**Hand-over after the visit: 2.5-inch hot-swap drive tray**

A maker of rack servers needs a carrier so that technicians can swap one drive from the cold aisle with the server running, without tools and without touching its neighbours. Volume is 200,000 a year. It ships in every bay, so cost matters, but it is a middle-priced product, not the cheapest.

**Drive:** SFF-8201, 69.6 to 70.1 mm wide, 7 to 15 thick, held by its M3 side holes (3 mm entry at most). It gives off 9 W; air may warm by 15 °C and lose 30 Pa in the tray.

**Bay, fixed:**
- 76.7 between groove floors; grooves 13.6 high, centred 6.5 above the drive's underside; trays 17.5 apart.
- One side wall has a 3 mm land at the mouth, then a slot 7 long and 9 wide.
- The drive's connector end sits 125 behind the mouth.
- Two status lamps, 5 apart, face the other groove from 132 behind the mouth. They must show at the front. The tray gets no power.

**Targets:**
- The connector takes 60 N either way; the hand at most 30 N. The tray must back out 5 mm under control.
- 30 N on the handle must do no harm, even with a stuck drive.
- One finger, 10 N at most, releases the handle, which then offers 12 mm of finger room by itself.
- Shut, it stands at most 8 mm out of the cage. Rigid parts are at most 16.5 thick.
- No rattle with any drive. Drive and front are earthed to the cage before the connector mates.
- Air holes are at most 3 mm across.
- Empty mass is at most 45 g.
- Plastics are UL 94 V-0, except pieces under 2 g.

The maker stamps and moulds small parts. Its largest press is 60 t, and its assembly line does no gluing or soldering.

# The design

## What the bay and the drive leave

The widest drive leaves 76.7 − 70.1 = 6.6 mm for both sides together. Sliding faces, screw heads, an earth contact and a light path must share it. Sizes below run from the tray's front face, which stands 6.3 in front of the cage's mouth.

The cases that settle the sizes are:
- 60 N at the connector, pushed in or pulled out;
- 30 N on the handle with the drive stuck;
- 9 W of heat: 9 / (1.2 × 1005 × 15) = 0.5 l/s of air.

## Choosing the layout

| Question | Chosen | Alternative | Why it loses |
|---|---|---|---|
| What carries the drive? | Steel U, 0.4 thick, with plastic rails outside | Moulded U | The drive's screws would clamp plastic, which creeps, and the drive would still need an earth path |
| How does it plug in? | Cam lever hooked into the wall's slot | Fixed pull handle | The hand would need the full 60 N; the limit is 30 |
| What closes the gap to the neighbours? | Sprung metal fingers | Conductive foam | It has to be glued on, and every swap rubs it |
| What frees the lever? | Rocking button | Sliding catch | The finger pushes inward but the catch must move sideways, so a slide needs a wedge and guides; a rocker needs one pin |

## Getting 60 N from a light hand

The lever lies flat across the front. Its pivot is 9.5 from the slotted wall and its tip 41.5 the other way. At home the hook multiplies the hand's force by 41.5 / 9.5 = 4.4, so 60 N takes 14 N. At pick-up, with the lever about 32° open, the tilted hook gives about 2.8, or 21 N. The hand's own push on the tray helps further; friction takes some back.

A lever across the whole front would gain more, but button and lamps need that width, and the force is already low enough.

For removal, a heel on the lever presses on the land's front edge. With a cage wall 1 thick, it last touches at a point 10.1 beside the pivot and 5.7 in front of it. By 55° that point has come 10.1 × sin 55° − 5.7 × cos 55° = 5.0 behind the pivot. The land's edge starts 0.5 in front, so the tray backs out 5.5. Against 60 N at the connector this takes at most 60 × 11.6 / 41.5 = 17 N at the tip, pulled square to the lever. The lever then stops and becomes the handle.

A torsion spring round the pivot throws the released lever out 27°, until the heel touches. The tip's back edge, 1 in front of the pivot when shut, then stands 41.5 × sin 27° + 1 × cos 27° − 6.8 = 12.9 in front of the button. A heel that touched at 20° would leave only 8. The lever's flanges slope away over the last 12.5, because at full depth their back corners would stand only 8.7 out.

Touching late makes the heel thin. With a stuck drive its tip takes up to 30 × 41.5 / 11.9 = 105 N. Where it is 1.9 thick, 1.9 from the tip, that gives 105 × 1.9 / (8.4 × 1.9² / 6) = 39 MPa; PC yields at about 60.

## A catch that one finger can free

The button's key overlaps the lever's tongue by 1.2. The key's back lies 14 in front of the button's pin, so rocking 8.5° draws its edge back 14 × sin 8.5° = 2.1. Closing the lever pushes the catch aside by a ramp on the tongue.

The coil spring sits 15 from the pin and presses with about 3.5 N at release. That asks 3 N at the key's far end (17 from the pin) and 7.5 N at its crest (7 from the pin). The key falls away nearer the pin, so that a finger can't easily press there.

## Steel arms that earth and steady the drive

The arms stand 70.2 apart, 0.1 more than the widest drive. Four M3 × 3 screws draw them onto it. With a stuck drive, the heel puts up to 131 N on the cage and the hand adds 30. If the arm at the pivot end carries all 161 N, the cross member alone would bend at the screw head's edge: 161 × 3.6 / (12 × 0.4² / 6) = 1811 MPa, far past yield. Thicker strip would help, but would take room from the rails and load the press more.

Instead, a flat steel strap, 0.8 thick, lies under the screws' heads and backs the cross member out to the arms' bends. If it carries that bending alone, it comes to 161 × 3.6 / (12 × 0.8² / 6) = 453 MPa. Past its edge, 0.9 of the frame is left to bend, 10.6 wide: 161 × 0.9 / (10.6 × 0.4² / 6) = 513 MPa. Annealed 304 would yield, so both are half hard, 760 MPa at least. The spacer is only 1.2 thick, so that the heads stay 0.45 clear of the drive.

Two tongues cut from that arm stand 1.2 proud of its rail. On the narrowest drive the tray has 1.0 of room in the bay, so they still press by 0.2. They earth the drive and hold the tray against the other groove.

## Air in, noise kept out

The shield is a honeycomb floor with holes 2.2 across flats. About 150 mm² of it lies open behind the frame's two windows. The air passes at 3.3 m/s, which costs roughly 16 Pa.

Two rows of twelve fingers reach 9.3 from the middle. Neighbours meet halfway at 8.75, so each finger is pressed in by about 0.5. End fingers touch the side walls.

## Pieces, materials and processes

| Piece | Material | Process | What it asks of the shape |
|---|---|---|---|
| Frame | 304 half hard, 0.4 | Progressive die | One thickness, reliefs at the tabs, overbent tongues |
| Strap | 304 half hard, 0.8 | Blanked | Flat, no web narrower than it is thick |
| Shield | 301 spring strip, 0.15 | Progressive die, multi-slide | A thin bar that ties the fingers between their bends |
| Bezel | PC-ABS V0 | Moulded, side cores for the pin holes | Cored bosses, draft |
| Two rails, spacer | PC-ABS V0 | Moulded; one side core in the light rail | Channels open to one side, even walls |
| Lever | PC V0 | Moulded, two side cores | Ribs instead of thick sections |
| Button | PC-ABS V0, maroon | Moulded along its pin | Nothing undercut along the pin |
| Light pipe | Clear PC | Moulded | Gentle bends, gate away from the ends |
| Pivot pin | C10C steel, blackened | Cold headed, rolled over at assembly | Hollow end |
| Two springs | 301 wire, 0.4 and 0.5 | Coiled | Room round the coils |

At 200,000 a year, dies and moulds pay for themselves. Bought parts are the 2 × 10 ISO 2338 button pin and six 2.2 × 8 thread-forming screws.

## Closing the stack with six screws

1. Put the button's spring on its post in the bezel, then the button and its pin.
2. Lay the torsion spring in the lever, tuck the lever's tongue behind the key, swing the pivot end in, push the pin through and roll it over. Drop the spring's free leg into its seat in the bezel.
3. Lay on the shield, which shuts the button's pin in, and the spacer.
4. Lay the light pipe in its rail. Slide both rails under the frame's hooks until they click.
5. Set the frame on the stack, lay the strap between its arms and drive the six screws. The rails' feet now stand on the shield, so the rails can't slide off the hooks.

## Check against the brief

| Target | Verdict |
|---|---|
| Drive 69.6 to 70.1 wide, 7 to 15 thick, M3 entry 3 | Met: 70.2 between arms; the thickest drive is level with the bezel's 15; 2.6 of entry. A thin drive that allows only 2 needs shorter screws |
| Bay width and grooves | Met: 76.3 over the rails in 76.7, 13.2 high at most in 13.6 |
| Connector end 125 behind the mouth | Met: 131.3 − 6.3 |
| Hand force 30 N | Met by calculation, 14 to 21 N; friction to be tested |
| Backs out 5 mm | Met: 5.5 with a cage wall 1 thick, 5.2 with 0.5 |
| 30 N with a stuck drive | Shown in part: 39 MPa in the lever's heel, 453 in the strap and 513 in the frame's corner, all below yield. The screws' hold in the bezel is to be tested, and the open lever's stop, which takes up to 30 × 41.5 = 1245 N mm, is still to be worked out |
| Release 10 N | 3 to 7.5 N calculated without friction; to be tested |
| Finger room 12 | Met by calculation: 12.9 between the tip's back edge and the button; to be measured in a bay |
| 8 out of the cage; 16.5 thick | Met: 6.3; 15.1 |
| No rattle | Sideways open: on the narrowest drive the tongues press by only 0.2, less tolerances and the set they take (see below). Across the grooves' height 0.4 of play stays at the ears, held only by the fingers and friction: to be tested; if it rattles, the rails need a spring there |
| Earthed before mating | Met by size: the tongues touch from 100 before home, the end fingers from 14. On the narrowest drive this waits for longer tongues; contact resistance to be tested |
| Air holes 3 | Met: 2.5 across corners. The light pipe's opening in the shield is 5 × 2.2, so shielding needs a test |
| 30 Pa | About 16 Pa in the shield alone; the whole tray is to be tested |
| Lamps show at the front | To be tested: the pipe's ends stand 4.3 from the lamps, and must reach closer if the light is too dim |
| 45 g | Met: 40 g |
| V-0 | V-0 grades chosen, but their rating must be shown to hold at each piece's thinnest wall; the light pipe, under 1 g, is exempt |
| 60 t press | Estimated 46 t for the frame and 22 t for the strap; to be tested |
| No glue or solder | Met |
| Middle price | Not costed; pieces, tools and assembly must be priced before release |

Two weak spots remain, the tongues and the pivot. Tongues pressed flush with their rail come to 3 × 193,000 × 0.4 × 1.2 / (2 × 12.3²) = 918 MPa, past the 760 of yield. Their free length must grow from 12.3 to more than 13.5, which isn't in the model yet. And the pivot must stay within reach of the wall's slot, which keeps the leverage modest.

design.py (build123d, millimetres) builds the pieces and their assembly, and ends with product, the parts list, where each made piece names the folder of its shop programs. Its other words: bodies: what moves as one, the first standing still; joins: how the copies of a body hold; joints: a tree, each at 0 in the pose drawn; after: joints that move first; holds_by: the pair that keeps a setting, or hand, or load; stops: copies that meet at the end of a range; springs: their two ends; order: each copy with the way it comes from, and how far; show: about six seconds of the product at work; stands: false if it is held, hung or bolted down; mounted: what a wall, door or bench holds; set: formed after fitting; part_of: the larger machine; yearly: how many are made in a year; spec: the ratings, loads, sizes and flows of such a product; turn: leaves its place by turning; tools: tool points with their payload.

FILE: design.py
"""x runs through the drive's thickness, y across its width, z from the front face into the bay.
Side -1 is the arm with the light pipe, side 1 the arm with the earthing tongues.
In a list of corners, a third number is the radius there."""
from math import acos, atan2, cos, degrees, hypot, radians, sin, tan

from build123d import *


PLAY, FIT, DRAFT, SHUT_OFF = 0.1, 0.2, 0.5, 3  # FIT lies between a stamped and a moulded face

# Drive, SFF-8201: 69.85 wide, M3 side holes 3 over its underside
ARM_Y, ARM_X = 35.1, (-5.5, 7.5)
HOLE_D, HOLE_X, HOLE_FIRST, HOLE_PITCH = 3.4, ARM_X[1] - 3, 40.7, 76.6
HOLE_Z = (HOLE_FIRST, HOLE_FIRST + HOLE_PITCH)
DRIVE_L, HOLE_TO_END = 100.45, 14
DRIVE_Z = HOLE_Z[1] + HOLE_TO_END - DRIVE_L  # front of the longest drive
DRIVE_HEAD_D = 4.5  # four M3 x 3 wafer-head screws, head 4.5 x 0.8, bear on the steel arms and lie within the rails' section

# Bay, the server maker's own: 76.7 wide, trays 17.5 apart; the wall at the pivot end has a land at its mouth, then a slot 7 long and 9 wide
BAY_Y, LAND_Z = 37.5, (6.3, 9.3)

# Stack behind the bezel, its six screws, and the air windows between them
DECK, SHIELD_T, SPACER_T, FRAME_T, STRAP_T = 26.25, 0.15, 1.2, 0.4, 0.8
SPACER_Z = DECK + SHIELD_T
FRAME_Z = SPACER_Z + SPACER_T
STRAP_Z = FRAME_Z + FRAME_T
SCREW_X, SCREW_Y = 3.5, (-29.5, -1.7, 29.5)
SCREWS = [(side * SCREW_X, y) for y in SCREW_Y for side in (-1, 1)]
SCREW_HEAD_D, SCREW_HEAD_H = 4.4, 1.6
SCREW_D, SCREW_L, PILOT_D, CLEAR_D = 2.2, 8, 1.8, 2.5
WINDOW_X, WINDOW_END, BRIDGE_HALF, SPACER_RIM = 4, 25, 4, 1.3
WINDOWS = [(-WINDOW_END, SCREW_Y[1] - BRIDGE_HALF), (SCREW_Y[1] + BRIDGE_HALF, WINDOW_END)]

# Rails, which slide in the bay's grooves
RAIL_X, RAIL_Y, RAIL_HALF, RAIL_R = sum(ARM_X) / 2, ARM_Y + FRAME_T, 6.25, 0.4
RAIL_T, RAIL_TIP = {-1: 3.5, 1: 1.8}, {-1: 137, 1: 132}
EAR_HALF, EAR_Z, EAR_RAMP = 6.6, (29.5, 36), 1.5
NOSE, NOSE_IN, LEAD_IN, POINT_L = 6, 1.1, 4, 1.8
NOTCH_W, NOTCH_FLOOR, HEAD_SLOT_W, TAB_SLOT_W = 5.8, 1.2, DRIVE_HEAD_D + 0.7, 1
PRONG_GAP, PRONG_FLARE, PRONG_ROOT, HORN_X = (1.2, 3.6), 0.6, 133.3, 4
RAIL_SEAT = {-1: 2, 1: 0.9}  # thickness under the frame's hooks
SLIDE, TOE, TOE_HALF = 1.3, 2, 5.5  # a rail slides under the hooks until its toes meet the frame
PROP_HALF, PROP_Y = 2.7, 34.6  # the spacer props the frame's corners between a rail's toes
CORING = [((1.9, 5.9), (HOLE_Z[0] + 4.3, 104.5)), ((1.9, 3.6), (100, HOLE_Z[1] - 4.3))]  # x and z

# Frame; its tongues and corners need the strip's temper
FRAME_TEMPER = "half hard to ASTM A666, yield 760 MPa at least"
CROSS_HALF, NECK_Y, SHOULDER_Z, ARM_TOP, LUG_TOP = 6, 33, 36, 131.5, 129
NECK_X = (-4.6, CROSS_HALF)
FRAME_R, TAB_R, CORNER_R, RELIEF = 0.6, 0.4, 0.2, 0.6
TAB_HALF, TAB_Z, TAB_W, HOOK_W = 4.6, 31.8, 2, 0.6
FAR_TAB_HALF, FAR_TAB_Z, FAR_SEAT = 4, 108, 1  # in a closed slot, it holds the light rail's far end down and both ways across
TABS = [(side, edge, TAB_HALF, TAB_Z, RAIL_SEAT[side]) for side in (-1, 1) for edge in (-1, 1)] + [(-1, 1, FAR_TAB_HALF, FAR_TAB_Z, FAR_SEAT)]
TIP_X, TIP_LIP = (-2.7, 1), 2
ARM_TIPS = {  # corners (x, z) by side and edge
    (1, 1): [(ARM_X[1], 126, 1), (6, 126.4, 0.2), (6, LUG_TOP, 1), (2, LUG_TOP, 0.2), (2, 127.7, 0.2), (TIP_X[1], 127.7, 0.2), (TIP_X[1], ARM_TOP, 0)],
    (1, -1): [(ARM_X[0], 126.8, 1), (TIP_X[0], 126.8, 0.2), (TIP_X[0], ARM_TOP, 0)],
    (-1, 1): [(ARM_X[1], 123, 1), (5, 126, 1), (5, ARM_TOP, 0)],
    (-1, -1): [(ARM_X[0], 123, 1), (-4, 126, 1), (-4, ARM_TOP, 0)]}
STUD_W, STUD_L, STUD_AT = 1.5, 0.8, {-1: (RAIL_X, ARM_TOP), 1: (4, LUG_TOP)}  # a stud of each rail clicks over its arm's end
TONGUE_HALF, TONGUE_GAP, CUTOUT_L = 3.6, 1.2, 16
TONGUE_SLOT_W, TONGUE_SLOT_L = 1.6, 10.5
TONGUE_ROOTS = [(94.5, 1), (60, -1)]  # z, and the way it points
TONGUE_BOW = [(0, 0), (1, 0, 1), (12.8, 3.2, 2), (14.6, 1.7)]  # along, outward; it still presses with the arms drawn onto the narrowest drive

# EMI shield
FINGERS, FINGER_PITCH, FINGER_W = 12, 5.9, 2.9
ROW_HALF = ((FINGERS - 1) * FINGER_PITCH + FINGER_W) / 2
SKIRT_X = 6
FINGER_TIP_Z = DRIVE_Z - 0.65  # the tips spring freely in front of the drive
FINGER_BOW = [(SKIRT_X, DECK + SHIELD_T / 2, 0.6), (SKIRT_X, 7.3, 0.6), (9.3, 24, 3), (7.6, FINGER_TIP_Z)]  # x, z
SLOT_Y = [(k + 1 - FINGERS / 2) * FINGER_PITCH for k in range(FINGERS - 1)]
SLOT_INNER_Z, SLOT_OUTER_Z = 21.5, 28.4
TIE_Z = (15.1, 15.8)  # ties the fingers between their two bends
END_Y, END_SPLAY = {-1: 38.8, 1: BAY_Y - 0.4}, {-1: 0.5, 1: 1.3}
END_R, END_TIP_Z, END_ROOT_Z = 0.9, 18.5, 24.8
END_LEAD = 1.8  # at the pivot end the tips turn in, to ride over the hook's slot
END_MID, END_HALF, END_GAP, END_NECK = 0.5, 5.5, 3, 4.8
HEX_AF, HEX_PITCH, HEX_ROW, HEX_REACH, HEX_BRIDGE = 2.2, 3, 2.6, 22.5, (-7, 4)
HEXES = [((row - 1.5) * HEX_ROW, y) for row in range(4) for k in range(16)
         if abs(y := HEX_REACH - (k + (row + 1) % 2 / 2) * HEX_PITCH) <= HEX_REACH and not HEX_BRIDGE[0] < y < HEX_BRIDGE[1]]

# Light pipe
PIPE_W, PIPE_T, PIPE_R, PIPE_END, PIPE_LEAD = 1.5, 1.8, 12, 134, 0.25
PIPE_X, PIPE_LANES, LAMP_HALF = 1.5, (-2.5, -0.2), 2.5  # at the front, past the screw notches, at the lamps
PIPE_RUNS = [[(edge * PIPE_X, 0), (edge * PIPE_X, jog), (lane, 39), (lane, 121), *[(RAIL_X + edge * LAMP_HALF, z) for z in (130, PIPE_END)]]
             for edge, jog, lane in zip((-1, 1), (34, 31), PIPE_LANES)]
PIPE_TIES, PIPE_TIE_W = (45, 78, 112), 1.2
PIPE_Y = -RAIL_Y - PLAY - PIPE_T / 2
PIPE_HOLE = (-2.5, 2.5), (PIPE_Y - 1.1, PIPE_Y + 1.1)

# Bezel
BEZEL_HALF, BEZEL_Y, LEDGE = 7.5, (-38.7, 35.3), 12.5
CHEEK_R, SCOOP = 4.6, [(22, 3.5, 4), (-3, 3.3, 60), (-14.5, 2.2, 2), (-17, 0)]  # y, z
BLOCK_HALF, BLOCK_TOP = 5, 15
WALL, ROOF, CHEEK_IN, ROOM_END = 1.3, 11, 5.75, -34.1
NECK_HALF, NECK_END = 5.8, -36.2
NECK_IN = NECK_HALF - WALL
POCKET_HALF, POCKET_Y, RIDGE_H = 2.7, (-37.8, -35.2), 1.5
BOSS_W, BOSS_Z, BEAM_Z = 4.4, 20.5, 13.3
LEG_SLOT_W, LEG_SLIT, LEG_SEAT = 1.2, (-0.4, 4.5), (1.8, 0.7)  # x and depth of two slots in the beam, for the lever's spring

# Lever, sized from its pivot
PIVOT_Y, PIVOT_Z, OPEN, OVERTRAVEL = 28, 6.8, 55, 0.8
PLATE, PAD_HALF, PAD_Y = 2, 7.4, (-4, 7)
PLATE_TOP = PLATE - PIVOT_Z
LEVER_HALF, FLANGE_IN, KNUCKLE_IN, KNUCKLE_R = 5.55, 4.2, 2.4, 3.8
TIP_Y, LATCH_REACH, LATCH_TOP = -41.5, 1.6, -1
TIP_SLOPE = 12.5  # the flanges slope away toward the tip, for the finger; where the slope ends, they stop the lever inward
# The lever springs out by TOUCH until its heel meets the land, then pushes the tray out about 5.5; the hook picks it up from further out than that.
# The hook's back is an arc about the pivot: it meets the slot's far end, and stops the tray inward
TOUCH, HEEL_Y, THROAT_Y, HOOK_Z, HOOK_R = 27, 10.4, 7.5, LAND_Z[1] - PIVOT_Z, 13.3
CAM_WALL, CRADLE_HALF, CRADLE_TOP, BORE_LEAD = 1.8, (0.8, 3.4), -0.8, 0.3
STOP_Y, STOP_Z, BEAM_W = -4, (0.5, HOOK_R), 2.5  # open, the hook's back lies on a beam of the bezel
VENTS, VENT_PITCH, VENT_L, VENT_Y = 5, 7.1, 6, -22.2
BAR_Y = VENT_Y + (VENTS / 2 - 1) * VENT_PITCH  # the last bar between the vents carries the spring's leg
PIN_HEAD_D, PIN_HEAD_H, PIN_HEAD_BORE, PIN_RECESS_D, PIN_RECESS_H = 4.6, 0.5, 5.2, 1.8, 0.6
PIN_D, PIN_SEAT, PIN_BORE = 3, 6.9, 3.1
RIM_D, RIM_H, HOLLOW_D, HOLLOW_IN = 4.2, 0.4, 2.2, 0.6  # the pin's hollow end is rolled over behind the far cheek

# Button, a rocker sized from its own pin
ROCK_Y, ROCK_Z, PRESS = -14.5, 16, 8.5
ROCK_PIN_D, ROCK_PIN_L, ROCK_PIN_BORE = 2, 10, 2.1
KEY_Y, KEY_HALF, BOX_HALF, ROCKER_HALF, HUB_R, RIB = (-17.2, 0.6), 5.5, 4.2, 2.8, 2.7, 1.5
GRIPS, GRIP_PITCH, GRIP_Y, KEY_CREST, KEY_DROP = 4, 2.5, -12, -7, 0.9
STEM_Y, SHELF_END, SHELF_Z, HEAD_TOP = -1.1, -17, -6, 8
FINS, FIN_T, FIN_H = (4, 3), 1.2, 2  # either side of the stem
WEB = [(2, 0), (2, 3, 2), (7, HEAD_TOP), (-9, HEAD_TOP), (-4, 3, 2), (-4, -2, 2), (-10, SHELF_Z)]
SPIGOT_D, SPIGOT_H = 3, 1.6

# Springs
COIL_WIRE, COIL_OD, COIL_TURNS, COIL_FREE = 0.4, 4.2, 7, 15
COIL_Z = ROCK_Z + SHELF_Z
COIL_L = BOSS_Z - COIL_Z
TORSION_WIRE, TORSION_R, TORSION_PITCH, TORSION_TURNS = 0.5, 2.1, 0.55, 6
TORSION_LEGS, TORSION_PRELOAD = (13.5, 11), OPEN + 30
BEAM_EDGE = (STOP_Y - BEAM_W + (BOSS_Z - BEAM_Z) * tan(radians(DRAFT)), BEAM_Z + LEG_SEAT[1] - PIVOT_Z)  # the fixed leg bears here
LEG_LEAN = degrees(atan2(*BEAM_EDGE[::-1]) - acos((TORSION_R + TORSION_WIRE / 2) / hypot(*BEAM_EDGE)))
TORSION_WRAP = TORSION_TURNS * 360 + 90 + LEG_LEAN
TORSION_L = TORSION_WRAP / 360 * TORSION_PITCH


def both(half, centre=0):
    return centre - half, centre + half


def lean(height, angle=DRAFT):
    return height * tan(radians(angle))


def turned(u, v, angle):
    return tuple(Vector(u, v).rotate(Axis.Z, angle))[:2]


def mirrored(half):
    """The corners of a symmetric outline, from one half."""
    return half + [(-u, *rest) for u, *rest in half[::-1]]


def outline(corners, mode=Mode.ADD):
    """Sketches a polygon with rounded corners."""
    face = Face(Wire.make_polygon([c[:2] for c in corners]))
    for u, v, *radius in corners:
        if any(radius):
            face = face.fillet_2d(radius[0], [face.vertices().sort_by_distance((u, v))[0]])
    add(face, mode=mode)


def span(u, v, radius=0, mode=Mode.ADD):
    """Sketches the rectangle between two pairs of limits."""
    outline([(u[i], v[j], radius) for i, j in ((0, 0), (1, 0), (1, 1), (0, 1))], mode)


def strip(line, width):
    """A band of even width about a centre line, whose radii are the inside ones."""
    with BuildSketch() as band:
        with BuildLine():
            FilletPolyline([p[:2] for p in line], radius=[p[2] + width / 2 for p in line[1:-1]])
        trace(line_width=width)
    return band.sketch


def arm_line(side):
    """Centre line (y, z) of half the frame. The arm with the tongues ends in a tab round its rail's tip."""
    y, z, top = side * (ARM_Y + FRAME_T / 2), FRAME_Z + FRAME_T / 2, ARM_TOP - FRAME_T / 2
    lip = y + RAIL_SEAT[1] + 3 * PLAY + FRAME_T
    tip = [(y, top, TAB_R), (lip, top, TAB_R), (lip, ARM_TOP - TIP_LIP)] if side > 0 else [(y, ARM_TOP)]
    return [(0, z), (y, z, FRAME_R), *tip]


def arm_edge(side, edge):
    """Corners (x, z) up one edge of an arm, with a relief round each tab."""
    x, neck = ARM_X[edge > 0], NECK_X[edge > 0]
    waist, far_waist = [RAIL_X + edge * (half - TAB_R - CORNER_R) for half in (TAB_HALF, FAR_TAB_HALF)]
    reliefs = [(neck, TAB_Z - RELIEF), (waist, TAB_Z - RELIEF), (waist, SHOULDER_Z), (x, SHOULDER_Z)]
    if (side, edge) == (-1, 1):
        low, high = FAR_TAB_Z - SLIDE - RELIEF, FAR_TAB_Z + TAB_W + RELIEF
        reliefs += [(x, low), (far_waist, low), (far_waist, high), (x, high)]
    return [(neck, FRAME_Z, 0), *[(*p, CORNER_R) for p in reliefs], *ARM_TIPS[side, edge]]


def tab_line(side, edge, half, seat):
    """Centre line (x, y) of a tab that is bent outward from an arm's edge."""
    x, y = RAIL_X + edge * (half + FRAME_T / 2), side * (ARM_Y + FRAME_T / 2)
    return [(RAIL_X, y), (x, y, TAB_R), (x, side * (RAIL_Y + seat + FIT + HOOK_W))]


def tongue_gap(root, way, length):
    """Corners (x, z) of the U that frees a tongue of this length."""
    outer = TONGUE_HALF + TONGUE_GAP
    half = [(TONGUE_HALF, length, 1), (TONGUE_HALF, 0, 0.3), (outer, 0, 0.3), (outer, CUTOUT_L, 1.5)]
    return [(RAIL_X + u, root + way * v, r) for u, v, r in mirrored(half)]


def make_frame():
    """Stainless U that carries the drive by its SFF-8201 side holes, and hooks both rails."""
    with BuildPart() as plan:
        with BuildSketch(Plane.XY.offset(FRAME_Z)):
            span(both(CROSS_HALF), both(NECK_Y), CORNER_R)
            span(NECK_X, both(ARM_Y))
            for window in WINDOWS:
                span(both(WINDOW_X), window, CORNER_R, Mode.SUBTRACT)
            with Locations(*SCREWS):
                Circle(CLEAR_D / 2, mode=Mode.SUBTRACT)
        extrude(amount=FRAME_T)
        for side in (-1, 1):
            with BuildSketch(Plane.XZ.offset(-side * (ARM_Y - FRAME_R))):
                outline(arm_edge(side, 1) + arm_edge(side, -1)[::-1])
                with Locations(*[(HOLE_X, z) for z in HOLE_Z]):
                    Circle(HOLE_D / 2, mode=Mode.SUBTRACT)
                for root, way in TONGUE_ROOTS if side > 0 else []:
                    span(both(TONGUE_HALF, RAIL_X), (root, root + way * CUTOUT_L), mode=Mode.SUBTRACT)
            extrude(amount=-side * 5)
    with BuildPart() as frame:
        with BuildSketch(Plane.YZ):
            add(strip(arm_line(-1)[:0:-1] + arm_line(1)[1:], FRAME_T))
        extrude(amount=ARM_X[1], both=True)
        add(plan.part, mode=Mode.INTERSECT)
        # earthing tongues, which press on the bay's wall
        for root, way in TONGUE_ROOTS:
            with BuildSketch(Plane.YZ.offset(RAIL_X)):
                add(strip([(ARM_Y + FRAME_T / 2 + out, root + way * along, *r) for along, out, *r in TONGUE_BOW], FRAME_T))
            extrude(amount=TONGUE_HALF, both=True)
            with BuildSketch(Plane.XZ.offset(-ARM_Y)):
                outline(tongue_gap(root, way, TONGUE_BOW[-1][0] + PLAY))
                span(both(TONGUE_SLOT_W / 2, RAIL_X), (root, root + way * TONGUE_SLOT_L), CORNER_R)
            extrude(amount=-5, mode=Mode.SUBTRACT)
        # tabs, each with a hook over a seat in the rail
        for side, edge, half, z, seat in TABS:
            line = tab_line(side, edge, half, seat)
            with BuildSketch(Plane.XY.offset(z)):
                add(strip(line, FRAME_T))
            extrude(amount=TAB_W)
            x, y = line[-1]
            with BuildSketch(Plane.XY.offset(z)):
                span(both(FRAME_T / 2, x), (y, y - side * HOOK_W))
            extrude(amount=PLAY - SLIDE)
    return frame.part


def rail_plane(side, depth):
    """A rail lies on XY by its inner face, with y along it; this is the plane that deep in it."""
    return Plane.XY.offset(-side * depth)


def screw_slots(width):
    """Sketches a slot from each drive screw out through the rail's edge."""
    with Locations(*[(HOLE_X + NOTCH_W / 2, z) for z in HOLE_Z]):
        SlotCenterToCenter(NOTCH_W, width)


def screw_recesses(side):
    """Recesses that the drive's screws pass through; a countersunk M3 head sinks under the sliding face too."""
    with BuildPart() as recesses:
        with BuildSketch(rail_plane(side, NOTCH_FLOOR)):
            for z in HOLE_Z:
                span((HOLE_X - NOTCH_W / 2 - PLAY, HOLE_X + NOTCH_W), both(NOTCH_W / 2 + PLAY, z), 1.5)
        extrude(amount=-side * (RAIL_T[side] - NOTCH_FLOOR))
        with BuildSketch(rail_plane(side, NOTCH_FLOOR)):
            screw_slots(NOTCH_W)
        extrude(amount=side * (NOTCH_W - HEAD_SLOT_W) / 2, taper=45)
    return recesses.part


def rail_body(side):
    """What both rails share: ears with slots for the frame's tabs, toes, a stud, a tapered tip and the screw notches."""
    t, seat, tip = RAIL_T[side], RAIL_SEAT[side], RAIL_TIP[side]
    half = [(RAIL_HALF, SPACER_Z), (RAIL_HALF, EAR_Z[0] - EAR_RAMP, 2), *[(EAR_HALF, z, 2) for z in EAR_Z],
            (RAIL_HALF, EAR_Z[1] + EAR_RAMP, 2), (RAIL_HALF, tip - NOSE, 15), (RAIL_HALF - NOSE_IN, tip, 0.6)]
    with BuildPart() as rail:
        with BuildSketch(rail_plane(side, seat)) as parting:
            outline([(RAIL_X + u, *rest) for u, *rest in mirrored(half)])
        extrude(amount=-side * (t - seat), taper=2)
        fillet(rail.faces().sort_by(Axis.Z)[0 if side > 0 else -1].edges().sort_by(Axis.Y)[1:], RAIL_R)
        extrude(parting.sketch, amount=side * seat, taper=1)
        # lead-ins on both faces point the tip; a chamfer at the foot
        with BuildSketch(Plane.YZ):
            outline([(tip - LEAD_IN, -side * t), (tip, -side * (seat + 0.3)), (tip, -side * t)])
            outline([(tip - POINT_L, 0), (tip, -side * (seat - 0.5)), (tip, 0)])
            outline([(SPACER_Z, -side * (t - 0.6)), (SPACER_Z + 1, -side * t), (SPACER_Z, -side * t)])
        extrude(amount=2 * RAIL_HALF, both=True, mode=Mode.SUBTRACT)
        # two toes under the frame, which stand on the shield where the bezel backs it
        with BuildSketch():
            span(both(TOE_HALF, RAIL_X), (SPACER_Z + lean(seat, 1), FRAME_Z - FIT))
            span(both(PROP_HALF + 3 * PLAY), (SPACER_Z, FRAME_Z), mode=Mode.SUBTRACT)
        extrude(amount=side * TOE)
        x, end = STUD_AT[side]
        with BuildSketch():
            span(both(STUD_W / 2, x), (end + 3 * PLAY, end + 3 * PLAY + STUD_L))
        extrude(amount=side * FRAME_T)
        # slots for the tabs, with a chamfered mouth and a seat for the hook
        top = TAB_Z + TAB_W + SLIDE + PLAY
        for edge in (-1, 1):
            x = [RAIL_X + edge * (TAB_HALF - FIT + u) for u in (0, TAB_SLOT_W)]
            with BuildSketch(rail_plane(side, 0.25)) as slot:
                span(x, (TAB_Z - FIT, top))
            extrude(amount=-side * seat, mode=Mode.SUBTRACT)
            extrude(slot.sketch, amount=side * 0.25, taper=-45, mode=Mode.SUBTRACT)
            with BuildSketch(rail_plane(side, seat)):
                span(x, (TAB_Z - SLIDE - PLAY, top), 0.4)
            extrude(amount=-side * t, mode=Mode.SUBTRACT)
        with BuildSketch():
            screw_slots(HEAD_SLOT_W)
        extrude(amount=-side * t, mode=Mode.SUBTRACT)
        add(screw_recesses(side), mode=Mode.SUBTRACT)
    return rail.part

def make_spring_rail():
    tab = (TIP_X[0] - FIT, TIP_X[1] + FIT)
    with BuildPart() as rail:
        add(rail_body(1))
        # windows for the tongues, and the gap between the horns
        with BuildSketch():
            for root, way in TONGUE_ROOTS:
                low, high = sorted(root + way * along for along in (RELIEF, TONGUE_BOW[-1][0] + RELIEF))
                span(both(TONGUE_HALF + RELIEF, RAIL_X), (low, high + SLIDE), 0.5)
            span((tab[0], HORN_X), (ARM_TOP - FRAME_T - TAB_R, RAIL_TIP[1]))
        extrude(amount=-RAIL_T[1], mode=Mode.SUBTRACT)
        # seat for the lip of the tip tab
        with BuildSketch(rail_plane(1, RAIL_SEAT[1])):
            span(tab, (ARM_TOP - TIP_LIP - 3 * PLAY, RAIL_TIP[1]))
        extrude(amount=-RAIL_T[1], mode=Mode.SUBTRACT)
    return rail.part


def far_seat():
    """A window from the light rail's edge, under which the far tab's hook lies."""
    with BuildPart() as window:
        with BuildSketch(Plane.YZ.offset(RAIL_X + FAR_TAB_HALF - FIT)):
            span((FAR_TAB_Z - FIT - SLIDE - PLAY, FAR_TAB_Z - FIT), (FAR_SEAT, RAIL_SEAT[-1]))
        extrude(amount=RAIL_HALF)
    return window.part

def pipe_plan(width):
    with BuildSketch() as plan:
        for run in PIPE_RUNS:
            add(strip([(*p, PIPE_R - width / 2) for p in run], width))
    return plan.sketch


def make_light_rail():
    seat, (first, second) = RAIL_SEAT[-1], PIPE_RUNS
    with BuildPart() as rail:
        add(rail_body(-1))
        # channel for the light pipe, room for its gate scar, and coring that evens the wall
        with BuildSketch(rail_plane(-1, seat)):
            add(pipe_plan(PIPE_W + 2 * PLAY))
            outline([*first[-2::-1], *second[:-1]])
            span(both(PIPE_W, PIPE_LANES[0]), both(2, PIPE_TIES[1]), 0.5)
            for pocket in CORING:
                span(*pocket, 0.5)
        extrude(amount=-seat - TOE, mode=Mode.SUBTRACT)
        # closed slot for the far tab, and the seat of its hook
        with BuildSketch():
            span(both(FRAME_T / 2 + FIT, RAIL_X + FAR_TAB_HALF + FRAME_T / 2), (FAR_TAB_Z - FIT, FAR_TAB_Z + TAB_W + SLIDE + PLAY))
        extrude(amount=seat, mode=Mode.SUBTRACT)
        add(far_seat(), mode=Mode.SUBTRACT)
        # three pointed prongs guard the pipe's ends
        with BuildSketch():
            for edge in (-1, 1):
                inner, outer = PRONG_GAP
                gap = [(inner, PRONG_ROOT), (outer, PRONG_ROOT), (outer + PRONG_FLARE, RAIL_TIP[-1]), (inner - PRONG_FLARE, RAIL_TIP[-1])]
                outline([(RAIL_X + edge * u, z) for u, z in gap])
        extrude(amount=RAIL_T[-1], mode=Mode.SUBTRACT)
    return rail.part


def make_light_pipe():
    """Two guides from the backplane's lamps to the front, tied into one moulding."""
    with BuildPart() as pipe:
        with BuildSketch():
            add(pipe_plan(PIPE_W))
            for z in PIPE_TIES:
                span(PIPE_LANES, both(PIPE_TIE_W / 2, z))
        extrude(amount=PIPE_T / 2, both=True)
        chamfer(pipe.edges().group_by(Axis.Y)[0], PIPE_LEAD)
    return pipe.part


def make_strap():
    """Flat steel under the screws' heads, which backs the frame's cross member out to the arms' bends."""
    with BuildPart() as strap:
        with BuildSketch():
            span(both(CROSS_HALF), both(ARM_Y - FRAME_R - PLAY), CORNER_R)
            for window in WINDOWS:
                span(both(WINDOW_X), window, CORNER_R, Mode.SUBTRACT)
            with Locations(*SCREWS):
                Circle(CLEAR_D / 2, mode=Mode.SUBTRACT)
        extrude(amount=STRAP_T)
    return strap.part


def make_spacer():
    with BuildPart() as spacer:
        with BuildSketch():
            span(both(CROSS_HALF), both(RAIL_Y - TOE - 2 * PLAY), 0.5)
            span(both(PROP_HALF), both(PROP_Y), 0.3)
            for a, b in WINDOWS:
                span(both(WINDOW_X), (a + SPACER_RIM, b - SPACER_RIM), 1.5, Mode.SUBTRACT)
            with Locations(*SCREWS):
                Circle(CLEAR_D / 2, mode=Mode.SUBTRACT)
        extrude(amount=SPACER_T, taper=2)
    return spacer.part


def end_line(side):
    """Centre line (y, z) of a pair of end fingers."""
    y = side * (END_Y[side] + END_SPLAY[side])
    tip = [(y, END_TIP_Z + END_LEAD, END_R), (END_Y[side], END_TIP_Z)] if side > 0 else [(y, END_TIP_Z)]
    return [(side * END_Y[side], DECK + SHIELD_T / 2, END_R), *tip]


def make_shield():
    """A honeycomb floor whose sides fold forward, turn back and bow out as fingers."""
    turn, clear = SKIRT_X + FINGER_BOW[1][2], 2 * SKIRT_X
    with BuildPart() as shield:
        # end fingers, on a narrow neck
        with BuildSketch(Plane.YZ.offset(END_MID)):
            add(strip(end_line(-1)[::-1] + end_line(1), SHIELD_T))
        extrude(amount=END_HALF, both=True)
        with BuildSketch(Plane.XZ):
            span(both(END_GAP / 2, END_MID), (LEDGE, END_ROOT_Z))
        extrude(amount=2 * ROW_HALF, both=True, mode=Mode.SUBTRACT)
        with BuildSketch(Plane.XY.offset(DECK)):
            for side in (-1, 1):
                span((side * END_NECK, side * clear), both(ROW_HALF + RELIEF))
        extrude(amount=SHIELD_T, mode=Mode.SUBTRACT)
        # two rows of fingers
        with BuildSketch(Plane.XZ):
            add(strip(mirrored(FINGER_BOW[::-1]), SHIELD_T))
        extrude(amount=ROW_HALF, both=True)
        with BuildSketch(*[Plane.XZ.offset(y) for y in SLOT_Y]):
            span(both(clear), (LEDGE, SLOT_OUTER_Z))
            span(both(turn), (SLOT_INNER_Z, SLOT_OUTER_Z), mode=Mode.SUBTRACT)
            for side in (-1, 1):
                span((side * turn, side * clear), TIE_Z, mode=Mode.SUBTRACT)
        extrude(amount=(FINGER_PITCH - FINGER_W) / 2, both=True, mode=Mode.SUBTRACT)
        with BuildSketch(Plane.XY.offset(DECK)):
            with Locations(*HEXES):
                RegularPolygon(HEX_AF / 2, 6, major_radius=False)
            with Locations(*SCREWS):
                Circle(CLEAR_D / 2)
            span(*PIPE_HOLE, CORNER_R)
        extrude(amount=SHIELD_T, mode=Mode.SUBTRACT)
    return shield.part


def bezel_room():
    """The room for lever and button, open to the front and to the pivot end, with coring beside the pipe's pocket."""
    with BuildPart() as room:
        with BuildSketch(Plane.XY.offset(ROOF)):
            span(both(CHEEK_IN), (BEZEL_Y[0] + WALL, BEZEL_Y[1] + 1), 0.4)
            span(both(POCKET_HALF + 1), (BEZEL_Y[0], ROOM_END), 0.4, Mode.SUBTRACT)
        extrude(amount=-ROOF - 1, taper=-DRAFT)
        with BuildSketch(Plane.XY.offset(ROOF)):
            span(both(NECK_IN), (ROOM_END, BEZEL_Y[1] + 1))
        extrude(amount=BOSS_Z - ROOF, taper=DRAFT)
    return room.part


def pipe_pocket():
    """The pocket that the light pipe reaches down, and its two windows in the front face, with a ridge that parts the prongs."""
    with BuildPart() as pocket:
        with BuildSketch(Plane.XY.offset(DECK)):
            span(both(POCKET_HALF), POCKET_Y)
        extrude(amount=WALL - DECK, taper=DRAFT)
        with BuildSketch():
            for side in (-1, 1):
                span(both(PIPE_W / 2 + PLAY, side * PIPE_X), both(PIPE_T / 2 + PLAY, PIPE_Y))
        extrude(amount=WALL, taper=-2)
        with BuildSketch(Plane.XZ.offset(-PIPE_Y)):
            outline(mirrored([(PIPE_X - PIPE_W / 2 - PLAY - lean(WALL, 2), WALL), (0.2, WALL + RIDGE_H)]))
        extrude(amount=PIPE_T, both=True, mode=Mode.SUBTRACT)
    return pocket.part


def pin_bores():
    """Sketches the bores of both pins."""
    with Locations((PIVOT_Y, PIVOT_Z)):
        Circle(PIN_BORE / 2)
    with Locations((ROCK_Y, ROCK_Z)):
        Circle(ROCK_PIN_BORE / 2)


def make_bezel():
    pivot = Vector(PIVOT_Y, PIVOT_Z)
    stop = [tuple(pivot + turned(along, PLATE_TOP, OPEN))[:2] for along in (10, 1.5)]
    flank = tuple(pivot + turned(0, -CHEEK_R, -40))[:2]
    with BuildPart() as bezel:
        with BuildSketch(Plane.XY.offset(LEDGE)):
            span(both(BEZEL_HALF), BEZEL_Y, 0.4)
        extrude(amount=-LEDGE, taper=DRAFT)
        with BuildSketch(Plane.XY.offset(LEDGE)):
            span(both(NECK_HALF), (NECK_END, BEZEL_Y[1]))
        extrude(amount=DECK - LEDGE, taper=DRAFT)
        chamfer(bezel.edges().filter_by(Axis.Y).group_by(Axis.Z)[-1], 0.4)
        with BuildSketch(Plane.XY.offset(LEDGE)):
            span(both(BLOCK_HALF), (BEZEL_Y[0], ROOM_END))
        extrude(amount=BLOCK_TOP - LEDGE, taper=DRAFT)
        # the cheeks' front edge: a seat for the open lever's pad, a round about the pivot, and the finger scoop
        with BuildSketch(Plane.YZ):
            outline([(stop[0][0], -1), *stop, (PIVOT_Y, PIVOT_Z), flank, *SCOOP, (SCOOP[-1][0], -1)])
            with Locations(pivot):
                Circle(CHEEK_R, mode=Mode.SUBTRACT)
            outline([(BEZEL_Y[1], LEDGE), (BEZEL_Y[1], DECK), (BEZEL_Y[1] - lean(DECK - LEDGE, SHUT_OFF), DECK)])
        extrude(amount=BEZEL_HALF, both=True, mode=Mode.SUBTRACT)
        add(bezel_room(), mode=Mode.SUBTRACT)
        add(pipe_pocket(), mode=Mode.SUBTRACT)
        # air passages between three pairs of screw bosses
        with BuildSketch(Plane.XY.offset(BOSS_Z)):
            span(both(NECK_IN - lean(BOSS_Z - ROOF)), both(ROW_HALF - RELIEF))
            for y in SCREW_Y:
                span(both(NECK_IN), both(BOSS_W / 2, y), mode=Mode.SUBTRACT)
        extrude(amount=DECK - BOSS_Z, taper=-DRAFT, mode=Mode.SUBTRACT)
        with BuildSketch(Plane.XY.offset(BOSS_Z + WALL)):
            for y in SCREW_Y:
                span(both(SCREW_X - BOSS_W / 2), both(BOSS_W / 2 + 0.5, y))
        extrude(amount=DECK - BOSS_Z - WALL, taper=-DRAFT, mode=Mode.SUBTRACT)
        with BuildSketch(Plane.XY.offset(DECK)), Locations(*SCREWS):
            Circle(PILOT_D / 2)
        extrude(amount=BOSS_Z - DECK, taper=DRAFT, mode=Mode.SUBTRACT)
        # bearings of the button's pin, and the beam that stops the open lever and seats its spring
        with BuildSketch(Plane.XY.offset(BOSS_Z)):
            for side in (-1, 1):
                span((side * (ROCKER_HALF + 0.15), side * (NECK_IN + 0.5)), both(BOSS_W / 2, ROCK_Y), 0.4)
            span(both(NECK_IN + 0.5), (PIVOT_Y + STOP_Y - BEAM_W, PIVOT_Y + STOP_Y))
        extrude(amount=BEAM_Z - BOSS_Z, taper=DRAFT)
        # once the lever is pinned, its spring's leg is pushed through the slit and drops into the seat beside it
        for x, depth in (LEG_SLIT, LEG_SEAT):
            with BuildSketch(Plane.XY.offset(BEAM_Z)):
                span(both(LEG_SLOT_W / 2, x), both(BEAM_W, PIVOT_Y + STOP_Y - BEAM_W / 2))
            extrude(amount=depth, taper=DRAFT, mode=Mode.SUBTRACT)
        # a post guides the button's spring, and takes the finger's force at the end of the stroke
        with BuildSketch(Plane.XY.offset(BOSS_Z)), Locations((0, SCREW_Y[0])):
            Circle(SPIGOT_D / 2)
        pressed = Plane((0, ROCK_Y, ROCK_Z)).rotated((-PRESS, 0, 0)).offset(SHELF_Z + SPIGOT_H)
        post = extrude(amount=-COIL_L, taper=SHUT_OFF, mode=Mode.PRIVATE)
        add(post.split(pressed))
        with BuildSketch(Plane.YZ):
            pin_bores()
        extrude(amount=BEZEL_HALF, both=True, mode=Mode.SUBTRACT)
        for side in (-1, 1):
            with BuildSketch(Plane.YZ.offset(side * PIN_SEAT)), Locations(pivot):
                Circle(PIN_HEAD_BORE / 2)
            extrude(amount=side * WALL, mode=Mode.SUBTRACT)
    return bezel.part


def lever_walls(profile, inner, outer):
    """Drafted walls of the lever with this side profile, from inner to outer either side; one block if inner is 0."""
    with BuildPart() as walls:
        with BuildSketch(Plane.XY.offset(PLATE_TOP)):
            for x in [(-outer, -inner), (inner, outer)] if inner else [both(outer)]:
                span(x, (TIP_Y - 1, HOOK_R + 2))
        extrude(amount=BOSS_Z - PLATE, taper=DRAFT)
        with BuildSketch(Plane.YZ):
            outline(profile)
        extrude(amount=outer, both=True, mode=Mode.INTERSECT)
    return walls.part


def heel_z(y):
    """The heel's face, which lies flat on the land's front edge when the lever has sprung out."""
    return (LAND_Z[0] - PIVOT_Z - y * sin(radians(TOUCH))) / cos(radians(TOUCH))


def make_lever():
    """Cam lever. Hook and heel straddle the land of the bay's wall; the tongue lies behind the button's key."""
    back, beyond = [(PAD_Y[1], PLATE_TOP), (2.2, KNUCKLE_R, 3.5)], HOOK_R + 1
    low, high = [turned(STOP_Y - lean(BOSS_Z - PIVOT_Z - z), z, -OPEN) for z in STOP_Z]
    with BuildPart() as lever:
        # front plate, with the stop pad, the heel and the vents
        with BuildSketch(Plane.XY.offset(PLATE_TOP)):
            span(both(LEVER_HALF), (TIP_Y, PAD_Y[1]))
            span(both(PAD_HALF), PAD_Y, 0.4)
            span(both(FLANGE_IN), (0, HEEL_Y), 0.5)
            with Locations((0, VENT_Y)), GridLocations(0, VENT_PITCH, 1, VENTS):
                RectangleRounded(2 * FLANGE_IN - 0.2, VENT_L, 0.6, mode=Mode.SUBTRACT)
        extrude(amount=-PLATE, taper=2)
        # flanges and knuckles
        add(lever_walls([(TIP_Y, PLATE_TOP), *back, (TIP_Y + TIP_SLOPE, KNUCKLE_R, 0.5), (TIP_Y, LATCH_TOP)], FLANGE_IN, LEVER_HALF))
        add(lever_walls([(PAD_Y[0] - 0.5, PLATE_TOP), *back, (PAD_Y[0], KNUCKLE_R, 2)], KNUCKLE_IN, LEVER_HALF))
        # the cam, with the hook's round back and the throat between heel and hook
        add(lever_walls([(low[0], PLATE_TOP), (beyond, PLATE_TOP), (beyond, high[1]), high, low], 0, FLANGE_IN))
        with BuildSketch(Plane.YZ):
            span((0, beyond), (HOOK_Z, beyond))
            Circle(HOOK_R, mode=Mode.SUBTRACT)
            under = heel_z(HEEL_Y + 0.3)
            outline([(HEEL_Y + 0.3, under), (THROAT_Y, heel_z(THROAT_Y), 1), (THROAT_Y, HOOK_Z, 1), (beyond, HOOK_Z), (beyond, under)])
        extrude(amount=LEVER_HALF, both=True, mode=Mode.SUBTRACT)
        across = lever.edges().filter_by(Axis.X)
        fillet([across.sort_by(Axis.Y)[-1], across.sort_by(Axis.Z)[-1]], 0.3)
        # it is hollow round the spring and behind the hook
        for floor, ends in ((PLATE_TOP, (PAD_Y[0], THROAT_Y - CAM_WALL)), (HOOK_Z + CAM_WALL, (0, beyond))):
            with BuildSketch(Plane.XY.offset(floor)):
                span(both(KNUCKLE_IN + lean(floor - PLATE_TOP)), ends)
            extrude(amount=BOSS_Z - PLATE, taper=-DRAFT, mode=Mode.SUBTRACT)
        # a cradle holds the coil in line with the bore
        with BuildSketch(Plane.XY.offset(PLATE_TOP)):
            span(*map(both, CRADLE_HALF))
        extrude(amount=CRADLE_TOP - PLATE_TOP, taper=1)
        with BuildSketch(Plane.YZ):
            Circle(TORSION_R + TORSION_WIRE / 2 + 0.15)
        extrude(amount=CRADLE_HALF[0], both=True, mode=Mode.SUBTRACT)
        # the tongue with its ramp, and the bar that the spring's leg presses
        with BuildSketch(Plane.YZ):
            nose = TIP_Y - LATCH_REACH
            outline([(nose, PLATE_TOP), (TIP_Y + RIB + 0.2, PLATE_TOP), (TIP_Y + RIB, LATCH_TOP), (TIP_Y, LATCH_TOP), (nose, PLATE_TOP + 0.6, 0.5)])
            span(both((VENT_PITCH - VENT_L) / 2, BAR_Y), (PLATE_TOP, -TORSION_R - TORSION_WIRE / 2))
        extrude(amount=LEVER_HALF - 0.3, both=True)
        with BuildSketch(Plane.YZ):
            Circle(PIN_D / 2 + PLAY)
        extrude(amount=LEVER_HALF, both=True, mode=Mode.SUBTRACT)
        for side in (-1, 1):
            with BuildSketch(Plane.YZ.offset(side * LEVER_HALF)):
                Circle(PIN_D / 2 + PLAY + BORE_LEAD)
            extrude(amount=-side * (BORE_LEAD + PLAY), taper=45, mode=Mode.SUBTRACT)
    return lever.part


def make_button():
    """Rocker: the key's edge is the catch, the head rests on the bezel's bosses, and the spigot stops the stroke."""
    front, back = -ROCK_Z, PLATE - ROCK_Z
    rest = SCREW_Y[0] + BOSS_W / 2 - ROCK_Y
    clear = SCREW_Y[1] - BOSS_W / 2 - ROCK_Y - lean(HEAD_TOP, PRESS) - 0.5
    with BuildPart() as button:
        # key with its grip grooves; it falls away toward the catch, so that a finger presses far from the pin
        with BuildSketch(Plane.YZ):
            outline([(KEY_Y[0], front, 0.5), (KEY_CREST, front), (KEY_Y[1], front + KEY_DROP, 0.6), (KEY_Y[1], back), (KEY_Y[0], back)])
            with Locations((GRIP_Y, front - 0.3)), GridLocations(GRIP_PITCH, 0, GRIPS, 1):
                Circle(0.6, mode=Mode.SUBTRACT)
        extrude(amount=KEY_HALF, both=True, taper=DRAFT)
        with BuildSketch(Plane.YZ):
            outline([(SHELF_END, back - 0.5), (STEM_Y, back - 0.5), (STEM_Y, SHELF_Z), *WEB, (SHELF_END, SHELF_Z)])
            span((rest, clear), (HEAD_TOP - FIN_H, HEAD_TOP))
        extrude(amount=RIB / 2, both=True)
        # a box of two cells backs the key and seats the spring
        with BuildSketch(Plane.YZ):
            span((SHELF_END, STEM_Y), (back - 0.5, SHELF_Z), 0.4)
            middle = (SHELF_END + STEM_Y) / 2
            for cell in ((SHELF_END + RIB, middle - RIB / 2), (middle + RIB / 2, STEM_Y - RIB)):
                span(cell, (back - 0.3, SHELF_Z - RIB), 0.8, Mode.SUBTRACT)
        extrude(amount=BOX_HALF, both=True, taper=DRAFT)
        # stem, hub, and a head of fins that the air passes between
        with BuildSketch(Plane.YZ) as rocker:
            for end, count in zip((rest + FIN_T / 2, clear - FIN_T / 2), FINS):
                for k in range(count):
                    span(both(FIN_T / 2, end * (k + 1) / count), (HEAD_TOP - FIN_H, HEAD_TOP))
            span(both(RIB / 2), (0, HEAD_TOP))
            span((STEM_Y - 1.5 * RIB, STEM_Y), (SHELF_Z - 1, 0))
            Circle(HUB_R)
            fillet([v for v in rocker.vertices() if abs(v.X) < RIB and 0 < v.Y < HEAD_TOP], 0.8)
        extrude(amount=ROCKER_HALF, both=True)
        with BuildSketch(Plane.YZ):
            Circle(ROCK_PIN_D / 2 + PLAY)
        extrude(amount=ROCKER_HALF, both=True, mode=Mode.SUBTRACT)
        with BuildSketch(Plane.XY.offset(SHELF_Z)), Locations((0, SCREW_Y[0] - ROCK_Y)):
            Circle(SPIGOT_D / 2)
        extrude(amount=SPIGOT_H, taper=10)
    return button.part


def pin_profile(end):
    """Half section (r, z) of the pivot pin with this hollow end; its head stands on z = 0."""
    r, head, floor, hollow = PIN_D / 2, PIN_HEAD_D / 2, PIN_HEAD_H - PIN_RECESS_H, HOLLOW_IN - 2 * PIN_SEAT
    return [(0, hollow + 0.3), (HOLLOW_D / 2, hollow), *end, (r, 0), (head, 0), (head, PIN_HEAD_H - 0.2), (head - 0.2, PIN_HEAD_H),
            (PIN_RECESS_D / 2, PIN_HEAD_H), (PIN_RECESS_D / 2 - 0.2, floor), (0, floor)]

def pin_body(end):
    with BuildPart() as pin:
        with BuildSketch(Plane.XZ):
            outline(pin_profile(end))
        revolve(axis=Axis.Z)
    return pin.part


def make_pivot_pin():
    """A semi-tubular rivet, rolled over to a stop so that the cheeks don't pinch the lever."""
    seat = -2 * PIN_SEAT
    return pin_body([(HOLLOW_D / 2, seat - RIM_H, 0.4), (RIM_D / 2, seat - RIM_H, 0.2), (RIM_D / 2, seat), (PIN_D / 2, seat)])


def make_button_pin():
    """ISO 2338 pin; two fingers of the shield cover its ends."""
    with BuildPart() as pin:
        Cylinder(ROCK_PIN_D / 2, ROCK_PIN_L, align=(Align.CENTER, Align.CENTER, Align.MIN))
        chamfer(pin.edges().filter_by(GeomType.CIRCLE), 0.2)
    return pin.part


def make_button_spring():
    with BuildPart() as spring:
        with BuildSketch():
            Circle(COIL_OD / 2)
            Circle(COIL_OD / 2 - COIL_WIRE, mode=Mode.SUBTRACT)
        extrude(amount=COIL_L)
    return spring.part


def torsion_legs():
    """Root and tip of each leg; the coil winds anticlockwise up z."""
    return [[Vector(*turned(TORSION_R, along, angle), z) for along in (0, length)]
            for angle, length, z in ((-90, -TORSION_LEGS[0], -TORSION_L / 2), (LEG_LEAN, TORSION_LEGS[1], TORSION_L / 2))]


def make_lever_spring():
    wire = TORSION_WIRE + 0.02
    with BuildPart() as spring:
        with BuildSketch(Plane.XZ), Locations((TORSION_R, 0)):
            RectangleRounded(wire, TORSION_L + wire, 0.2)
        revolve(axis=Axis.Z)
        for root, tip in torsion_legs():
            with BuildSketch(Plane(root, z_dir=tip - root)):
                Circle(TORSION_WIRE / 2)
            extrude(amount=(tip - root).length)
    return spring.part

def make_screw():
    r, head = SCREW_D / 2, SCREW_HEAD_D / 2
    with BuildPart() as screw:
        with BuildSketch(Plane.XZ):
            outline([(0, -SCREW_L), (r - 0.4, -SCREW_L), (r, 0.6 - SCREW_L), (r, 0), (head, 0), (head, SCREW_HEAD_H, 1.2), (0, SCREW_HEAD_H)])
        revolve(axis=Axis.Z)
        with BuildSketch(Plane.XY.offset(SCREW_HEAD_H)), PolarLocations(0, 2, angular_range=180):
            Rectangle(2, 0.5)
        extrude(amount=-1, mode=Mode.SUBTRACT)
    return screw.part


PIVOT, ROCK = (0, PIVOT_Y, PIVOT_Z), (0, ROCK_Y, ROCK_Z)
ON_PIVOT = Plane.YZ.location * Pos(PIVOT_Y, PIVOT_Z)

if __name__ == "__main__":
    screw = make_screw()
    assembly = Compound(children=[
        Location() * make_bezel(),  # Bezel-1
        Location() * make_shield(),  # EMI shield-1
        Location((0, 0, SPACER_Z)) * make_spacer(),  # Spacer-1
        Location() * make_frame(),  # Frame-1
        Location((0, 0, STRAP_Z)) * make_strap(),  # Strap-1
        Location((0, -RAIL_Y, 0), (90, 0, 0)) * make_light_rail(),  # Light rail-1
        Location((0, RAIL_Y, 0), (90, 0, 0)) * make_spring_rail(),  # Spring rail-1
        Location((0, PIPE_Y, 0), (90, 0, 0)) * make_light_pipe(),  # Light pipe-1
        Location(PIVOT) * make_lever(),  # Lever-1
        Location((-PIN_SEAT, PIVOT_Y, PIVOT_Z), (0, -90, 0)) * make_pivot_pin(),  # Pivot pin-1
        ON_PIVOT * make_lever_spring(),  # Lever spring-1
        Location(ROCK) * make_button(),  # Button-1
        Location((-ROCK_PIN_L / 2, ROCK_Y, ROCK_Z), (0, 90, 0)) * make_button_pin(),  # Button pin-1
        Location((0, SCREW_Y[0], COIL_Z)) * make_button_spring(),  # Button spring-1
        *[Location((x, y, STRAP_Z + STRAP_T)) * screw for x, y in SCREWS],  # Screw
    ])

LEG_TIPS = [list((ON_PIVOT * Pos(tip)).position) for _, tip in torsion_legs()]
GREY = "#5c606c plastic"
product = {
    "name": "2.5-inch hot-swap drive tray",
    "yearly": 200000,
    "part_of": "rack server",
    "stands": False,
    "mounted": ["Light rail-1", "Spring rail-1"],  # they slide in the bay's grooves, and the lever's hook holds the tray in
    "pieces": {
        "Bezel": {"folder": "bezel", "material": "PC-ABS V0", "finish": GREY},
        "EMI shield": {"folder": "shield", "material": "stainless spring steel 301", "finish": "stainless steel"},
        "Spacer": {"folder": "spacer", "material": "PC-ABS V0", "finish": "black plastic"},
        "Frame": {"folder": "frame", "material": "stainless steel 304", "temper": FRAME_TEMPER, "finish": "stainless steel"},
        "Strap": {"folder": "strap", "material": "stainless steel 304", "temper": FRAME_TEMPER, "finish": "stainless steel"},
        "Light rail": {"folder": "light_rail", "material": "PC-ABS V0", "finish": GREY},
        "Spring rail": {"folder": "spring_rail", "material": "PC-ABS V0", "finish": GREY},
        "Light pipe": {"folder": "light_pipe", "material": "PC", "finish": "clear"},
        "Lever": {"folder": "lever", "material": "PC V0", "finish": GREY},
        "Pivot pin": {"folder": "pivot_pin", "material": "cold-heading steel C10C", "finish": "blackened steel", "set": True},
        "Lever spring": {"folder": "lever_spring", "material": "stainless spring steel 301", "finish": "stainless steel"},
        "Button": {"folder": "button", "material": "PC-ABS V0", "finish": "#8e2444 plastic"},
        "Button pin": {"bought": "ISO2338 2x10"},
        "Button spring": {"folder": "button_spring", "material": "stainless spring steel 301", "finish": "stainless steel"},
        "Screw": {"bought": "thread-forming screw for plastics 2.2 x 8, pan head 4.4 x 1.6, cross recess", "material": "steel", "finish": "blackened steel",
                  "threads": [{"male": True, "d": SCREW_D, "pitch": -0.98, "from": [0, 0, 0], "to": [0, 0, -SCREW_L]}]},
    },
    "bodies": {"tray": ["Bezel-1"], "lever": ["Lever-1"], "button": ["Button-1"]},
    "joins": [["Pivot pin-1", "Bezel-1", "stake"], ["Light rail-1", "Frame-1", "snap"], ["Spring rail-1", "Frame-1", "snap"]],
    "joints": [
        {"name": "button", "type": "hinge", "on": "tray", "moves": "button", "at": ROCK, "axis": [-1, 0, 0], "range": [0, PRESS]},
        {"name": "lever", "type": "hinge", "on": "tray", "moves": "lever", "at": PIVOT, "axis": [1, 0, 0], "range": [-OVERTRAVEL, OPEN],
         "after": {"button": PRESS}, "holds_by": ["Button-1", "Lever-1"]},
    ],
    "stops": [
        {"joint": "button", "at": 0, "between": ["Button-1", "Bezel-1"]},
        {"joint": "button", "at": PRESS, "between": ["Button-1", "Bezel-1"]},
        {"joint": "lever", "at": -OVERTRAVEL, "between": ["Lever-1", "Bezel-1"]},
        {"joint": "lever", "at": OPEN, "between": ["Lever-1", "Bezel-1"]},
    ],
    "springs": [
        {"copy": "Button spring-1", "from": ["button", [0, SCREW_Y[0], COIL_Z]], "to": ["tray", [0, SCREW_Y[0], BOSS_Z]]},
        {"copy": "Lever spring-1", "from": ["lever", LEG_TIPS[0]], "to": ["tray", LEG_TIPS[1]]},
    ],
    "order": [
        {"put": ["Bezel-1"]},
        {"put": ["Button spring-1"], "from": [0, 0, -1], "travel": 22},
        {"put": ["Button-1"], "from": [0, 0, -1], "travel": 26},
        {"put": ["Button pin-1"], "from": [1, 0, 0], "travel": 15},
        # the spring lies slack in its cradle until the pin is in; the lever's tongue is tucked behind the key, and its pivot end swung in
        {"group": "sprung lever", "steps": [{"put": ["Lever-1"]}, {"put": ["Lever spring-1"], "from": [0, 0, 1], "travel": 15}]},
        {"put": ["@sprung lever"], "turn": {"at": [0, ROCK_Y + KEY_Y[1], PLATE], "axis": [1, 0, 0], "angle": -6}, "from": [0, 1, 0], "travel": 55},
        {"put": ["Pivot pin-1"], "from": [-1, 0, 0], "travel": 18},
        {"put": ["EMI shield-1"], "from": [0, 0, 1], "travel": 20},
        {"put": ["Spacer-1"], "from": [0, 0, 1], "travel": 10},
        {"group": "arms", "steps": [
            {"put": ["Frame-1"]},
            {"put": ["Spring rail-1"], "path": [[0, 0, -SLIDE], [0, 10, 0]]},
            {"group": "lit rail", "steps": [{"put": ["Light rail-1"]}, {"put": ["Light pipe-1"], "from": [0, 1, 0], "travel": 8}]},
            {"put": ["@lit rail"], "path": [[0, 0, -SLIDE], [0, -10, 0]]}]},
        {"put": ["@arms"], "from": [0, 0, 1], "travel": 40},
        {"put": ["Strap-1"], "from": [0, 0, 1], "travel": 20},
        {"put": [f"Screw-{k + 1}" for k in range(len(SCREWS))], "from": [0, 0, 1], "travel": 15},
    ],
    "show": [
        {"move": {"button": PRESS}, "seconds": 0.7},
        {"move": {"lever": 25}, "seconds": 0.4},
        {"move": {"button": 0, "lever": OPEN}, "seconds": 1.3},
        {"move": {"lever": 12}, "seconds": 2},
        {"move": {"button": PRESS}, "seconds": 0.4},
        {"move": {"lever": 0}, "seconds": 0.6},
        {"move": {"button": 0}, "seconds": 0.4},
    ],
    "spec": {
        "mates": [["Frame-1", "drive 2.5 bay"]],
        "swap": {"pull": [0, 0, -1], "grip": "Lever-1", "release": "button", "tools": False},
        "air": {"in": [0, 0, -1], "watts": 9, "rise": 15},
        "grams": 40,
        "loads": [{"joint": "lever", "newtons": 30},
                  {"on": "Lever-1", "newtons": 60, "way": [0, 0, 1], "at": [KNUCKLE_IN + 1, BAY_Y + 0.5, LAND_Z[1]]}],
    },
}
